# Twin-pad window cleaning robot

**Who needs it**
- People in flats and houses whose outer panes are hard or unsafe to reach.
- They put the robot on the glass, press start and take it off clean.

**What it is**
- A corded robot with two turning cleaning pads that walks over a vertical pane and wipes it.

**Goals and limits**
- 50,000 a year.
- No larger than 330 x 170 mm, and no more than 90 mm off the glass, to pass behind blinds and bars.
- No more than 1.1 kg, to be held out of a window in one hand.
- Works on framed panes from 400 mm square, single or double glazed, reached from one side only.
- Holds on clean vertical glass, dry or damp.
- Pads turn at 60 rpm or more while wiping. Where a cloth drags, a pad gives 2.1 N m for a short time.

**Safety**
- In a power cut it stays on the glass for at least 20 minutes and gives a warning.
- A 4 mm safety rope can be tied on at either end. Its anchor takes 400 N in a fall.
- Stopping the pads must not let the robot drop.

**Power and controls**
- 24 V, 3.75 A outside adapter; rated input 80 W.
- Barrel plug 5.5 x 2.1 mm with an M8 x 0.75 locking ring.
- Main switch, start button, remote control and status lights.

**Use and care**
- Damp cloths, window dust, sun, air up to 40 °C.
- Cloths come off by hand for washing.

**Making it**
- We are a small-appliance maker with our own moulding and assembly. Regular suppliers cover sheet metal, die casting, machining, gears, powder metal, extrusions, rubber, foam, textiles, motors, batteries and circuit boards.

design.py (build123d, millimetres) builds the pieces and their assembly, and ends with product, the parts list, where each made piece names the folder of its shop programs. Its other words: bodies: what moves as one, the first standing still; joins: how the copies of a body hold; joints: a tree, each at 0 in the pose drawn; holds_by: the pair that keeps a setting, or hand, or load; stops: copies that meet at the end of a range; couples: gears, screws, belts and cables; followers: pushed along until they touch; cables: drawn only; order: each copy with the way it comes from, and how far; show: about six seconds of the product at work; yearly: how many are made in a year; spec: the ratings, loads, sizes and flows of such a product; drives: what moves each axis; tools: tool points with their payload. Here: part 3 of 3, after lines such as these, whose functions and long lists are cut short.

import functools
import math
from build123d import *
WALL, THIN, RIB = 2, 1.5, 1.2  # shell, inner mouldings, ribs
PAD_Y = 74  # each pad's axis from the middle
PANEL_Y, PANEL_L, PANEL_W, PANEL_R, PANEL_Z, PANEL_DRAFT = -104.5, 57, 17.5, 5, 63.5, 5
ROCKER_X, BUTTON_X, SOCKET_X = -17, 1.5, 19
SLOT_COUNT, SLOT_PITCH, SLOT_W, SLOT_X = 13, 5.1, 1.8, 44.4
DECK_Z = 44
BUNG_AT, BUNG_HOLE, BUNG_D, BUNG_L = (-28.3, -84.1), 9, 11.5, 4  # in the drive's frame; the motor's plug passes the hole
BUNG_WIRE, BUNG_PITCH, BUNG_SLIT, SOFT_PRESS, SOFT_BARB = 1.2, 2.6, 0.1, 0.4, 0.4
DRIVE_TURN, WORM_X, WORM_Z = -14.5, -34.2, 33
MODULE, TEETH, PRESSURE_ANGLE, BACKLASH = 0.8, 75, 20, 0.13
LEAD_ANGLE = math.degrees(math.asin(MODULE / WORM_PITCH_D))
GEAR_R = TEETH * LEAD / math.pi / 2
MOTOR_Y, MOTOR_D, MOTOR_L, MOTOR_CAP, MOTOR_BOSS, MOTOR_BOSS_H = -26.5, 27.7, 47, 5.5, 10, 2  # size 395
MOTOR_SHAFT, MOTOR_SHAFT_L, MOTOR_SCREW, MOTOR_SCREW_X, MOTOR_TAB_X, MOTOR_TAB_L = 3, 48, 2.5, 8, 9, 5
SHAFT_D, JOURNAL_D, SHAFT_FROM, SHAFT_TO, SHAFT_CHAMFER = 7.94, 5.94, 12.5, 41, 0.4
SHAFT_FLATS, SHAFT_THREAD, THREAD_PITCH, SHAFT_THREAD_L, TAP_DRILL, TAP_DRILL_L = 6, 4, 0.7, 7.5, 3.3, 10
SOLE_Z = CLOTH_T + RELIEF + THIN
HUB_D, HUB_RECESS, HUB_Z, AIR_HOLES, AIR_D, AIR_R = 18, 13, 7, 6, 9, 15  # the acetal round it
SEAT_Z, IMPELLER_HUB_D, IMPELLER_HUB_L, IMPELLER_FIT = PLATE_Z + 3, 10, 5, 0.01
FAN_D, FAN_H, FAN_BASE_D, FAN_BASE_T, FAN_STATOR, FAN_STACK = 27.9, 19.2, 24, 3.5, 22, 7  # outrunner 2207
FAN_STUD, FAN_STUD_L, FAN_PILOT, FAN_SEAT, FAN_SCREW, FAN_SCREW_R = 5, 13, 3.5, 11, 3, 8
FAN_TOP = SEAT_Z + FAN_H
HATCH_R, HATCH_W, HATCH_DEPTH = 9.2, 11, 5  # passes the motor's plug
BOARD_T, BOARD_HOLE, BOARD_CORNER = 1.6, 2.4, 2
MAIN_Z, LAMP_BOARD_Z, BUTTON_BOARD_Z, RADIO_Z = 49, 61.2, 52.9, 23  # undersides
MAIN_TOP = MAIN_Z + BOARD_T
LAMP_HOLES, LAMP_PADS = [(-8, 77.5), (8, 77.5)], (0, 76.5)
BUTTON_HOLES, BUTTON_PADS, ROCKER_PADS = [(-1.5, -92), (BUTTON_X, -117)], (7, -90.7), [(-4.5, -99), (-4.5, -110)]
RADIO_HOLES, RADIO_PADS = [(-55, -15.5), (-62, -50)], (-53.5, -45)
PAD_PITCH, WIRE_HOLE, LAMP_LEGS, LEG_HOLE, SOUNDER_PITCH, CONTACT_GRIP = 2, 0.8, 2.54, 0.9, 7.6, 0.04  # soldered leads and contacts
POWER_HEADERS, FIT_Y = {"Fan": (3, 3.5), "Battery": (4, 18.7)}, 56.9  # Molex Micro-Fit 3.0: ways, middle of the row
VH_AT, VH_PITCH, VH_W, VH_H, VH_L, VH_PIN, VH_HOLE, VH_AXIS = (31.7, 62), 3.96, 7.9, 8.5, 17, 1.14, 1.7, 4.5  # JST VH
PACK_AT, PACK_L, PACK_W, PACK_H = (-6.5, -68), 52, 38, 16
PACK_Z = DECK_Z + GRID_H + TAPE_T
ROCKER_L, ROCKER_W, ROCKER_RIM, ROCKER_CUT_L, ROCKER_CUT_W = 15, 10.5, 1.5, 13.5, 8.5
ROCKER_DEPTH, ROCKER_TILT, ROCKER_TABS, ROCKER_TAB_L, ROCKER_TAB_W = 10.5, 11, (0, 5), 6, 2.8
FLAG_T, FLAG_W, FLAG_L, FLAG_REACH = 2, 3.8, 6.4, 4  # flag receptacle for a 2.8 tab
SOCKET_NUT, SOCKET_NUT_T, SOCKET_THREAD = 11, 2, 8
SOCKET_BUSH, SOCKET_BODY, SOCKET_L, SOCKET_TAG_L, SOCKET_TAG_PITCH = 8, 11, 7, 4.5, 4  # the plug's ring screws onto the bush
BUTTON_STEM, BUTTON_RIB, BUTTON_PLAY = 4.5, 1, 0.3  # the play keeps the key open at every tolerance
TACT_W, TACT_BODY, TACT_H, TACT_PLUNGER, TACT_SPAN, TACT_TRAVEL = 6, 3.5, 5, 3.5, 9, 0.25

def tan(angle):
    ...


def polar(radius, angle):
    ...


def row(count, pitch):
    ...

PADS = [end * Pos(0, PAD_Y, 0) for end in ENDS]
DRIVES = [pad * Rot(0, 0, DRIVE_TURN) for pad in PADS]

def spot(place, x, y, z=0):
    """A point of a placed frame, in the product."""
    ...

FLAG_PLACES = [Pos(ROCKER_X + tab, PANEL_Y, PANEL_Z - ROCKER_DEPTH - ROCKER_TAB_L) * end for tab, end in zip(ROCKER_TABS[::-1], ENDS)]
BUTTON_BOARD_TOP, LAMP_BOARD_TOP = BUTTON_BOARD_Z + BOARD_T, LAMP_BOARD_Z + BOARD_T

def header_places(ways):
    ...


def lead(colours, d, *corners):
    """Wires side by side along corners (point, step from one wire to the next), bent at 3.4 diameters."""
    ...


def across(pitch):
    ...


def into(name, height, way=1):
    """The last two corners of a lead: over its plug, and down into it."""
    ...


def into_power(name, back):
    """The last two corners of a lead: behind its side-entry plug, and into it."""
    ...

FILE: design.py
def motor_lead(drive, *onward):
    """From the two terminals up through the bung, and out under the duct's tray."""
    along, lengthwise = (Vector(spot(drive, *way)) - Vector(spot(drive, 0, 0)) for way in ((1, 0), (0, -1)))
    return lead(["red", "black"], 1.3, (spot(drive, WORM_X, MOTOR_Y - MOTOR_L - MOTOR_TAB_L + 0.5, WORM_Z), along * 2 * (MOTOR_TAB_X - 0.2)),
                *[(spot(drive, *BUNG_AT, z), lengthwise * BUNG_PITCH) for z in (WORM_Z, BUNG_LEAD_Z)], *onward)


def flag_lead(place, x, y):
    """From a receptacle round a slack loop, and up into its pad."""
    start, turn = (spot(place, 0, reach, ROCKER_TAB_L - FLAG_L - 0.3) for reach in (FLAG_REACH, FLAG_LOOP))
    return lead(["red"], 1, *[(point, across(0)) for point in (start, turn, (x, *turn[1:]), (x, y, turn[2]), (x, y, BUTTON_BOARD_Z))])


SUPPLY_Z, TAG_Z, BUNG_LEAD_Z, FLAG_LOOP = MAIN_TOP + VH_AXIS, PANEL_Z - WALL - SOCKET_L - 3, DECK_Z + 6, 12.6
PACK_FACE, PACK_LEAD_Z, LOOM_Z = PACK_AT[1] + PACK_W / 2, PACK_Z + 12, 65.5
FAN_LEAD = polar(HATCH_R + 0.4, 45)
# Service loops: the shell is laid on its side beside the chassis while its three plugs are mated
SUPPLY_LOOP = [(VH_AT[0], -28), (-10, -28), (-10, -42), (VH_AT[0], -42)]
PANEL_LOOP = [((7, -79), (1.1, 1.1, 0)), ((-24, -79), (1.1, 1.1, 0)), ((-24, -66), (1.1, -1.1, 0)), ((27, -66), (1.1, -1.1, 0))]
LAMP_LOOP = [((-2, 66, 68.5), across(1.5)), ((-2, 22, 66), (0, 0, 1.5)), ((-18, 22, 66), (0, 0, 1.5)), ((-18, 48, 66), across(1.5))]  # turns on edge: pin 1 goes to pin 1

# Rails: VIN, 24 V 3.75 A from the locking socket through a 5 A fuse, with a TVS and an electrolytic against hot plugging.
# VBAT, 14.8 V 650 mAh 20 C through a 5 A fuse, charged from VIN by a CC/CV chip at 0.29 A to 16.8 V while the drives stand.
# VFAN, the higher of the two through 5 A diodes and a MOSFET that the rocker opens. It feeds the fan alone: 1.7 A from VIN; 2.8 A, 3.7 A peak, from the pack.
# VPAD, from VIN alone through a second MOSFET that the rocker opens, so that the pads can never load the pack or its fuse.
# The pads take turns, so VIN gives 2.6 A, and 3.4 A with a pad stalled. On the pack the robot stands on both pads, at a lower vacuum.
# 3.3 V 0.2 A, converted from VIN or VFAN, so that the controller also watches the charge while the rocker is off.
# Pad motors A and B: an H-bridge each, limited to 1.65 A by its shunt, two wires through a bung.
# Fan motor: sensorless three-phase driver, set to 3 A steady and 4 A peak, three wires. The controller lowers the vacuum where the cloth drags.
# Rocker (cuts all three drives) and button (starts and stops the pads): button board, three wires. Lamps: lamp board, four wires.
# Remote control: radio board, six wires. Battery: four wires, two of them for its thermistor.
# Inertial chip, pressure sensor and sounder sit on the main board. There are no brakes or encoders.
cables = [
    *lead(["red", "black"], 1.8, ((VH_AT[0], VH_AT[1] - VH_L, SUPPLY_Z), across(VH_PITCH)), ((VH_AT[0], 30, SUPPLY_Z), across(2)),
          *[((x, y, SUPPLY_Z), (0, 0, 1.9)) for x, y in SUPPLY_LOOP],
          ((VH_AT[0], -66, SUPPLY_Z), across(2)), ((25, -86, TAG_Z), across(2.2)), ((SOCKET_X, -96, TAG_Z), across(SOCKET_TAG_PITCH)),
          ((SOCKET_X, PANEL_Y + 1.2, TAG_Z), across(SOCKET_TAG_PITCH))),
    *lead(["white", "white", "black", "red"], 1.3, ((13, PACK_FACE, PACK_LEAD_Z), across(1.4)), ((13, -40, PACK_LEAD_Z), across(1.4)),
          ((22.5, -22, PACK_LEAD_Z), across(1.5)), ((22.5, 10, PACK_LEAD_Z), across(1.5)), *into_power("Battery", 8)),
    *lead(["yellow", "blue", "black"], 1.3, ((*FAN_LEAD, FAN_TOP - FAN_BASE_T - 0.4), (1, -1, 0)), ((*FAN_LEAD, LOOM_Z + 5), (1, -1, 0)),
          ((4, 26, LOOM_Z + 5), across(1.4)), *into_power("Fan", 10)),
    *motor_lead(DRIVES[0], ((-38.5, 0, BUNG_LEAD_Z), (1, -1, 0)), ((-38.5, 25, 54), across(1.4)), ((-38, 54, 62), across(1.4)), *into("motor A", LOOM_Z)),
    *motor_lead(DRIVES[1], ((38.5, 0, BUNG_LEAD_Z), (-1, 1, 0)), ((38.5, 18, 54.5), across(-1.4)), ((38, 44, LOOM_Z - 1), across(-1.4)),
                ((32, 72.5, LOOM_Z - 0.5), across(-1.5)), *into("motor B", LOOM_Z - 0.5, -1)),  # comes in from under the spine, where the shell is high
    *lead(["white"] * 4, 1, ((*LAMP_PADS, LAMP_BOARD_TOP), across(PAD_PITCH)), ((*LAMP_PADS, LOOM_Z + 3), across(PAD_PITCH)), *LAMP_LOOP, *into("lamps", LOOM_Z + 0.5)),
    *lead(["white"] * 3, 1, ((*BUTTON_PADS, BUTTON_BOARD_TOP), across(PAD_PITCH)), ((*BUTTON_PADS, LOOM_Z - 0.5), across(PAD_PITCH)),
          *[((x, y, LOOM_Z - 0.5), step) for (x, y), step in PANEL_LOOP], ((27, 30, LOOM_Z - 1), across(1.2)), *into("panel", LOOM_Z - 1)),
    *lead(["white"] * 6, 1, ((*RADIO_PADS, RADIO_Z + BOARD_T), (0, PAD_PITCH, 0)), ((*RADIO_PADS, DECK_Z + 4.5), (0, PAD_PITCH, 0)),
          ((-42, -45, DECK_Z + 4.5), (0, 1.1, 0)), ((-33, -45, 55), (-1.1, 1.1, 0)), ((-33, 48, 60), across(-1.1)), ((-27, 66, LOOM_Z), across(-1.1)), *into("radio", LOOM_Z, -1)),
    *[wire for place, pad in zip(FLAG_PLACES, ROCKER_PADS) for wire in flag_lead(place, *pad)]]


# ---------------------------------------------------------------- product

def made(name, material, finish, **more):
    return {name: {"folder": name.lower().replace(" ", "_"), "material": material, "finish": finish, **more}}


def bought(name, material, finish, grams, **more):
    return {"bought": name, "material": material, "finish": finish, "grams": grams, **more}


def thread(male, d, pitch, start, end):
    return {"male": male, "d": d, "pitch": pitch, "from": list(start), "to": list(end)}


def copies(name, count, first=1):
    return [f"{name}-{k}" for k in range(first, first + count)]


def put(names, way=None, travel=30, **more):
    return {"put": [names] if isinstance(names, str) else names, **({"from": list(way), "travel": travel} if way else {}), **more}


def worm_axis(k, sign=1):
    return tuple((Vector(spot(DRIVES[k - 1], 0, 1)) - Vector(spot(DRIVES[k - 1], 0, 0))) * sign)


ABOVE, BELOW = (0, 0, 1), (0, 0, -1)
SIDES = {1: "A", 2: "B"}
DRIVE_MOTOR = "brushed DC motor 395, 24 V, 7400 rpm free, 0.024 N m at 5600 rpm and 0.9 A, 0.1 N m stalled, shaft 3 x 48 with a straight knurl"
FAN_MOTOR = "brushless outrunner motor 2207, 1750 KV, shaft 5 with a plain pilot and M5"
ROCKER_SWITCH = "rectangular rocker switch 15 x 10.5, cut-out 13.5 x 8.5, 1-pole, 3 A"
KEY_SWITCH = "tactile switch 6 x 6 x 5, surface mount, 3.5 N"
BRONZE = "sintered bronze SINT-A50, oil-soaked", "bronze, brass-coloured"
WAYS = {"Two": 2, "Three": 3, "Four": 4, "Six": 6}
CONNECTORS = [(f"{word}-way header-{k}", f"{word}-way plug-{k}") for word, n in WAYS.items() for k in range(1, len(header_places(n)) + 1)]
POWER_CONNECTORS = [(f"{name} header-1", f"{name} plug-1") for name in ("Supply", *POWER_HEADERS)]
LAMPS = ["Red lamp-1", "Blue lamp-1", "Green lamp-1"]


def drive_steps(k):
    return [
        # The shaft's tail stands on the anvil, and the pressing sleeve bottoms on its tip
        {"group": f"motor {k}", "steps": [put([f"Drive motor-{k}", f"Drive motor shaft-{k}"]), put(f"Worm-{k}", worm_axis(k), 40)]},
        {"group": f"spindle {k}", "steps": [put(f"Pad shaft-{k}"), put(f"Worm wheel-{k}", ABOVE, 20)]},
        {"group": f"lid {k}", "steps": [put(f"Gear lid-{k}"), put(f"Upper bush-{k}", BELOW)]},
        {"group": f"drive {k}", "steps": [
            put(f"Gear case-{k}"), put([f"Lower bush-{k}", *copies("Lid dowel", 2, 2 * k - 1)], ABOVE),
            put([f"Worm bearing outer-{k}", f"Worm bearing inner-{k}"], ABOVE, 15), put(f"@motor {k}", worm_axis(k, -1), 60),
            put(copies("Motor screw", 2, 2 * k - 1), path=[tuple(Vector(worm_axis(k)) * 7), (0, 0, 20)]),
            put(f"@spindle {k}", ABOVE, 35, lead=round(2 * math.pi * GEAR_R / tan(LEAD_ANGLE)), at=list(spot(PADS[k - 1], 0, 0, WORM_Z))),
            put(f"@lid {k}", ABOVE), put(copies("Lid screw", 3, 3 * k - 2), BELOW)]},  # 2 g of grease go on the teeth before the lid
        {"group": f"wheel {k}", "steps": [put(f"Wheel hub-{k}"), put(f"Cleaning wheel-{k}", ABOVE, 20)]},
        # Cloth, hem and elastic are sewn together first and then stretched over the ring as one bonnet
        {"group": f"mop {k}", "steps": [put(f"Cloth ring-{k}"), put(f"Cloth-{k}", BELOW), put(f"Cloth hem-{k}", ABOVE), put(f"Cloth elastic-{k}", ABOVE)]}]


def fitted(steps):
    """Every copy that the steps put in."""
    return [name for step in steps for name in (fitted(step["steps"]) if "group" in step else step["put"]) if name[0] != "@"]


order = [
    *drive_steps(1), *drive_steps(2),
    {"group": "cover", "steps": [put("Chamber cover-1"), put("Inlet funnel-1", ABOVE)]},
    {"group": "rotor", "steps": [put("Impeller-1"), put("Impeller shroud-1", BELOW)]},
    {"group": "fan", "steps": [put("Fan housing-1"), put(["Fan motor base-1", "Fan motor windings-1", "Fan motor bell-1"], BELOW, 40),
                               put(copies("Fan motor screw", 4), ABOVE), put("@rotor", BELOW), put("Impeller nut-1", BELOW)]},  # then balanced in two planes
    {"group": "controller", "steps": [put("Main board-1"), put(["Pressure sensor-1", *(header for header, _ in CONNECTORS + POWER_CONNECTORS)], ABOVE)]},
    {"group": "lamps", "steps": [put("Lamp board-1"), put(LAMPS, ABOVE)]},
    {"group": "key", "steps": [put("Button board-1"), put(["Key switch-1", "Key plunger-1"], ABOVE)]},
    {"group": "shell", "steps": [
        put("Top shell-1"), put(copies("Grille", 2), BELOW, 50), put(copies("Grille screw", 4), BELOW, 40), put("Lamp window-1", ABOVE),
        put(["Rocker switch-1", "Rocker-1"], ABOVE), put("Power socket-1", BELOW, 40), put("Socket nut-1", ABOVE), put("Button-1", BELOW, 40),  # the socket comes with its lead
        put("@key", BELOW, 40), put("@lamps", BELOW, 40), put(copies("Button board screw", 2) + copies("Lamp board screw", 2), BELOW, 40),
        put(copies("Tab receptacle", 2), BELOW)]},
    put("Chassis-1"), put(copies("Eye liner", 2) + copies("Rotary seal", 2), BELOW),
    put("@drive 1", ABOVE, 45), put("@drive 2", ABOVE, 45), put(copies("Drive screw", 6), ABOVE, 40),
    put("Chamber gasket-1", ABOVE, 40), put("@cover", ABOVE, 40), put(copies("Cover screw", 8), ABOVE),  # the motors' leads slide through the open holes
    put(copies("Wire bung", 2), ABOVE), put("Radio board-1", ABOVE), put(copies("Radio board screw", 2), ABOVE),
    put("@fan", ABOVE), put(copies("Fan screw", 4), ABOVE, 40), put("@controller", ABOVE), put(copies("Main board screw", 4), ABOVE),
    put("Pressure tube-1", ABOVE), put("Battery tape-1", ABOVE), put("Battery-1", ABOVE),
    put([plug for _, plug in CONNECTORS], ABOVE), put([plug for _, plug in POWER_CONNECTORS], (0, -1, 0), 12),
    put([*copies("Rub strip", 2), "Side lens-1"], ABOVE), put("@shell", ABOVE, 50), put(copies("Shell screw", 8), BELOW, 45),
    put(copies("Thrust washer", 2), BELOW), put("@wheel 1", BELOW), put("@wheel 2", BELOW), put(copies("Lock washer", 2), BELOW),
    put(copies("Wheel screw", 2), BELOW), put("@mop 1", BELOW), put("@mop 2", BELOW)]

moving = {
    **{f"pad {SIDES[k]}": [f"{name}-{k}" for name in (
        "Pad shaft", "Worm wheel", "Wheel hub", "Cleaning wheel", "Lock washer", "Wheel screw", "Cloth ring", "Cloth", "Cloth hem", "Cloth elastic")] for k in (2, 1)},
    **{f"worm {side}": [f"Drive motor shaft-{k}", f"Worm-{k}", f"Worm bearing inner-{k}"] for k, side in SIDES.items()},
    "impeller": ["Fan motor bell-1", "Impeller-1", "Impeller shroud-1", "Impeller nut-1"],
    "rocker": ["Rocker-1"], "button": ["Button-1"], "key": ["Key plunger-1"]}

product = {
    "name": "Twin-pad window cleaning robot",
    "yearly": 50000,
    "pieces": {
        **made("Chassis", "ABS", "black plastic"), **made("Top shell", "ABS", "white plastic"), **made("Grille", "ABS", "#3a3a3c plastic"),
        **made("Rub strip", "TPE", "#a9abad plastic"), **made("Side lens", "PC", "#505458 plastic"), **made("Lamp window", "PC", "black plastic"),
        **made("Button", "ABS", "#bfc0c2 plastic"), **made("Chamber cover", "ABS", "black plastic"), **made("Chamber gasket", "foam", "dark grey foam"),
        **made("Inlet funnel", "silicone", "grey rubber"), **made("Wire bung", "silicone", "grey rubber"), **made("Fan housing", "PA6-GF30", "black plastic"),
        **made("Impeller", "PA6-GF30", "#d8d2c0 plastic"), **made("Impeller shroud", "PA6-GF30", "#d8d2c0 plastic"),
        **made("Gear case", "PA6-GF30", "dark grey plastic"), **made("Gear lid", "PA6-GF30", "dark grey plastic"),
        **made("Worm", "brass C360", "brass"), **made("Worm wheel", "acetal (POM)", "white plastic"),
        **made("Pad shaft", "stainless steel 303", "stainless steel",
               threads=[thread(False, SHAFT_THREAD, THREAD_PITCH, (0, 0, SHAFT_FROM - WORM_Z), (0, 0, SHAFT_FROM - WORM_Z + SHAFT_THREAD_L))]),
        **made("Eye liner", "stainless steel 303", "stainless steel"), **made("Wheel hub", "sintered stainless steel", "stainless steel"),
        **made("Rotary seal", "foam", "light grey foam"),  # a laminate of PTFE film, foam and adhesive
        **made("Cleaning wheel", "acetal (POM)", "dark grey plastic"), **made("Cloth ring", "PP", "black plastic"), **made("Battery tape", "foam", "dark grey foam"),
        **made("Cloth", "fabric", "#a4a6a8 fabric"), **made("Cloth hem", "fabric", "#a4a6a8 fabric"),
        "Cloth elastic": bought("round elastic cord 1.5, 260 long, stretched to 350", "rubber", "#a4a6a8 fabric", 0.5, flexible=True),
        **made("Main board", "FR4", "green plastic"), **made("Lamp board", "FR4", "green plastic"),
        **made("Button board", "FR4", "green plastic"), **made("Radio board", "FR4", "green plastic"),
        "Drive motor": bought(DRIVE_MOTOR, "steel", "zinc steel", 87, threads=[thread(False, MOTOR_SCREW, 0.45, (x, 0, 0), (x, 0, -4)) for x in row(2, 2 * MOTOR_SCREW_X)]),

        "Drive motor shaft": bought(DRIVE_MOTOR, "steel", "steel", 5.4),
        "Fan motor base": bought(FAN_MOTOR, "aluminium 7075", "black anodised", 4.6,
                                 threads=[thread(False, FAN_SCREW, 0.5, (*polar(FAN_SCREW_R, a), 0), (*polar(FAN_SCREW_R, a), FAN_BASE_T)) for a in range(0, 360, 90)]),
        "Fan motor windings": bought(FAN_MOTOR, "copper on silicon steel", "copper", 13.9),
        "Fan motor bell": bought(FAN_MOTOR, "aluminium and steel", "grey anodised", 14.5, threads=[thread(True, FAN_STUD, 0.8, (0, 0, FAN_H + FAN_PILOT), (0, 0, FAN_H + FAN_STUD_L))]),
        "Impeller nut": {"bought": "ISO7040 M5"},
        "Lower bush": bought("flanged sintered bush 8 x 12 x 8, flange 16 x 2", *BRONZE, 4.48),
        "Upper bush": bought("flanged sintered bush 6 x 10 x 6, flange 14 x 2", *BRONZE, 2.99),
        "Worm bearing inner": {"bought": "BEARING 623"}, "Worm bearing outer": {"bought": "BEARING 623"}, "Lid dowel": {"bought": "ISO2338 2x8"},
        "Thrust washer": bought("ptfe washer M8, 8.4 x 16 x 1.6", "ptfe", "white plastic", 0.5),
        "Tab receptacle": bought("flag receptacle 2.8 x 0.8, crimped, tinned brass", "brass", "tin", 0.25),
        "Rocker switch": bought(ROCKER_SWITCH, "pa66", "black plastic", 1.4), "Rocker": bought(ROCKER_SWITCH, "pa66", "black plastic", 0.5),
        "Key switch": bought(KEY_SWITCH, "pa6", "black plastic", 0.25), "Key plunger": bought(KEY_SWITCH, "pom", "grey plastic", 0.03),
        "Power socket": bought("locking DC barrel socket, panel 5.5 x 2.1, M8x0.75, 24 V 5 A", "brass", "nickel", 3.5,
                               threads=[thread(True, SOCKET_THREAD, 0.75, (0, 0, 0), (0, 0, SOCKET_BUSH))]),
        "Socket nut": bought("slotted round panel nut M8x0.75, 11 wide, 2 thick, brass", "brass", "nickel", 0.82,
                             threads=[thread(False, SOCKET_THREAD, 0.75, (0, 0, 0), (0, 0, SOCKET_NUT_T))]),
        "Battery": bought("lithium polymer battery pack 4S, 14.8 V 650 mAh 20 C, with balancing protection board and thermistor", "lithium polymer", "#1560c8 plastic", 60),
        "Pressure sensor": bought("gauge pressure sensor XGZP6859D, 3.3 V, -10 kPa", "pps", "black plastic", 0.4),
        "Pressure tube": bought("silicone tube 2.5 x 4", "silicone", "white rubber", 0.45, flexible=True),
        **{f"{colour} lamp": {"bought": "LED 3", "finish": f"{tint} plastic"} for colour, tint in (("Red", "#e01018"), ("Blue", "#1080e8"), ("Green", "#20d020"))},
        "Supply header": bought("JST VH header, 2-way, side entry, 10 A", "pa66", "white plastic", 0.7),
        "Supply plug": bought("JST VH plug, 2-way, 10 A", "pa66", "white plastic", 0.7),
        **{f"{name} {half}": bought(f"Molex Micro-Fit 3.0 {half}, {n}-way, 8.5 A", "pa66", "black plastic", round(0.2 * n + 0.1, 2))
           for name, (n, _) in POWER_HEADERS.items() for half in ("header", "plug")},
        **{f"{word}-way {half}": bought(f"JST XH {half}, {n}-way, 3 A", "pa66", "white plastic", round(0.1 * n + 0.05, 2)) for word, n in WAYS.items() for half in ("header", "plug")},
        **{f"{use} screw": {"bought": "TAPPING 2.9x9.5"} for use in ("Shell", "Cover", "Drive")},
        **{f"{use} screw": {"bought": "TAPPING 2.2x6.5"} for use in ("Lid", "Fan", "Grille", "Main board", "Radio board", "Lamp board", "Button board")},
        # The three machine screws have a nylon locking patch to DIN 267-28
        "Motor screw": {"bought": "ISO4762 M2.5x5"}, "Fan motor screw": {"bought": "ISO7045 M3x5"},
        "Wheel screw": {"bought": "ISO7045 M4x8"}, "Lock washer": {"bought": "DIN137 M4"}},
    "bodies": {**moving, "body": [name for name in fitted(order) if not any(name in names for names in moving.values())]},
    "joins": [
        *[[f"{a}-{k}", f"{b}-{k}", how] for k in SIDES for a, b, how in (
            ("Worm", "Drive motor shaft", "press"), ("Worm wheel", "Pad shaft", "overmould"), ("Lower bush", "Gear case", "press"),
            ("Worm bearing inner", "Drive motor shaft", "glue"),  # retaining compound
            ("Upper bush", "Gear lid", "press"), ("Cloth ring", "Cleaning wheel", "snap"), ("Cloth hem", "Cloth", "sew"),
            ("Cloth elastic", "Cloth hem", "sew"), ("Cleaning wheel", "Wheel hub", "overmould"))],
        *[[name, f"Gear case-{k}", "press"] for k in SIDES for name in copies("Lid dowel", 2, 2 * k - 1)],
        *[[f"{a}-{k}", b, how] for k in SIDES for a, b, how in (("Eye liner", "Chassis-1", "press"), ("Rotary seal", "Chassis-1", "glue"), ("Wire bung", "Chamber cover-1", "snap"))],
        ["Lamp window-1", "Top shell-1", "glue"], ["Rocker switch-1", "Top shell-1", "snap"], ["Inlet funnel-1", "Chamber cover-1", "snap"],
        ["Impeller shroud-1", "Impeller-1", "weld"], ["Battery tape-1", "Chamber cover-1", "glue"], ["Battery-1", "Battery tape-1", "glue"],
        ["Pressure tube-1", "Chamber cover-1", "press"], ["Pressure tube-1", "Pressure sensor-1", "press"],  # stretched over the nipples by hand
        ["Key switch-1", "Button board-1", "solder"], *[[name, "Lamp board-1", "solder"] for name in LAMPS],
        *[[name, "Main board-1", "solder"] for name in ("Pressure sensor-1", *(header for header, _ in CONNECTORS + POWER_CONNECTORS))],
        *[[name, "Rocker switch-1", "press"] for name in copies("Tab receptacle", 2)],
        *[[plug, header, "press"] for header, plug in CONNECTORS + POWER_CONNECTORS]],  # sprung contacts and a latch
    "joints": [
        {"name": "pad B", "type": "hinge", "on": "pad B", "moves": "body", "at": [0, -PAD_Y, WORM_Z], "axis": BELOW},
        {"name": "pad A", "type": "hinge", "on": "body", "moves": "pad A", "at": [0, PAD_Y, WORM_Z], "axis": ABOVE},
        *[{"name": f"worm {side}", "type": "hinge", "on": "body", "moves": f"worm {side}", "at": spot(DRIVES[k - 1], WORM_X, 0, WORM_Z), "axis": worm_axis(k)} for k, side in SIDES.items()],
        {"name": "fan", "type": "hinge", "on": "body", "moves": "impeller", "at": [0, 0, SEAT_Z], "axis": BELOW},
        {"name": "rocker", "type": "hinge", "on": "body", "moves": "rocker", "at": [ROCKER_X, PANEL_Y, PANEL_Z + ROCKER_RIM / 2], "axis": [0, 1, 0],
         "range": [0, 2 * ROCKER_TILT], "holds_by": ["Rocker-1", "Rocker switch-1"]},
        {"name": "button", "type": "slide", "on": "body", "moves": "button", "at": [BUTTON_X, PANEL_Y, PANEL_Z], "axis": BELOW, "range": [-BUTTON_PLAY, TACT_TRAVEL]},
        {"name": "key", "type": "slide", "on": "body", "moves": "key", "at": [BUTTON_X, PANEL_Y, BUTTON_BOARD_TOP], "axis": BELOW, "range": [0, TACT_TRAVEL]}],
    "stops": [{"joint": "button", "at": -BUTTON_PLAY, "between": ["Button-1", "Top shell-1"]}, {"joint": "key", "at": TACT_TRAVEL, "between": ["Key plunger-1", "Key switch-1"]}],
    "followers": [{"joint": "key", "between": ["Key plunger-1", "Button-1"], "toward": -1}],
    "couples": [{"follows": f"worm {side}", "drive": f"pad {side}", "ratio": TEETH, "between": [f"Worm-{k}", f"Worm wheel-{k}"]} for k, side in SIDES.items()],
    # A pad: 0.024 N m at 5600 rpm and 0.047 at the current limit, through 75 to 1 at 61 % (greased, friction 0.06); each works half the time.
    # The fan: 0.0055 N m an ampere, less 1 A for its own losses; 21500 rpm for 2800 Pa.
    "drives": [
        *[{"joint": f"pad {side}", "by": [f"Drive motor-{k}", f"Drive motor shaft-{k}"], "rated": 1.1, "peak": 2.1, "speed": 420} for k, side in SIDES.items()],
        {"joint": "fan", "by": ["Fan motor base-1", "Fan motor bell-1"], "rated": 0.011, "peak": 0.016, "speed": 129000}],
    "tools": [{"on": f"Cloth-{k}", "at": spot(PADS[k - 1], 0, 0), "payload_kg": 0.05} for k in SIDES],  # the water in a damp cloth
    "cables": cables,  # the adapter with its lead, the safety rope and the remote control are left out
    "order": order,
    "show": [
        {"move": {"rocker": 2 * ROCKER_TILT}, "seconds": 0.3}, {"light": True, "move": {"fan": 1080, "button": TACT_TRAVEL}, "seconds": 0.5},
        {"move": {"pad B": 50, "pad A": 360, "fan": 3240, "button": 0}, "seconds": 1.3}, {"move": {"pad B": -50, "pad A": -360, "fan": 7560}, "seconds": 2.6},
        {"move": {"pad B": 0, "pad A": 0, "fan": 9720}, "seconds": 1.3}],
    "spec": {
        "size": [150, 298, 78], "grams": 880, "volts": 24, "watts": 80,
        "loads": [*[{"joint": f"pad {side}", "newton_metres": 2.1} for side in SIDES.values()],
                  {"on": "Eye liner-1", "newtons": 400, "way": [0, 1, 0]}],  # a fall on the safety rope
        "flows": [{"of": "air", "bar": 0.028, "in": spot(PADS[k - 1], AIR_R, 0, SOLE_Z + 1), "out": [sign * (SLOT_X + 4), 0, 62], "bore": 1.5} for k, sign in ((1, 1), (2, -1))]}}
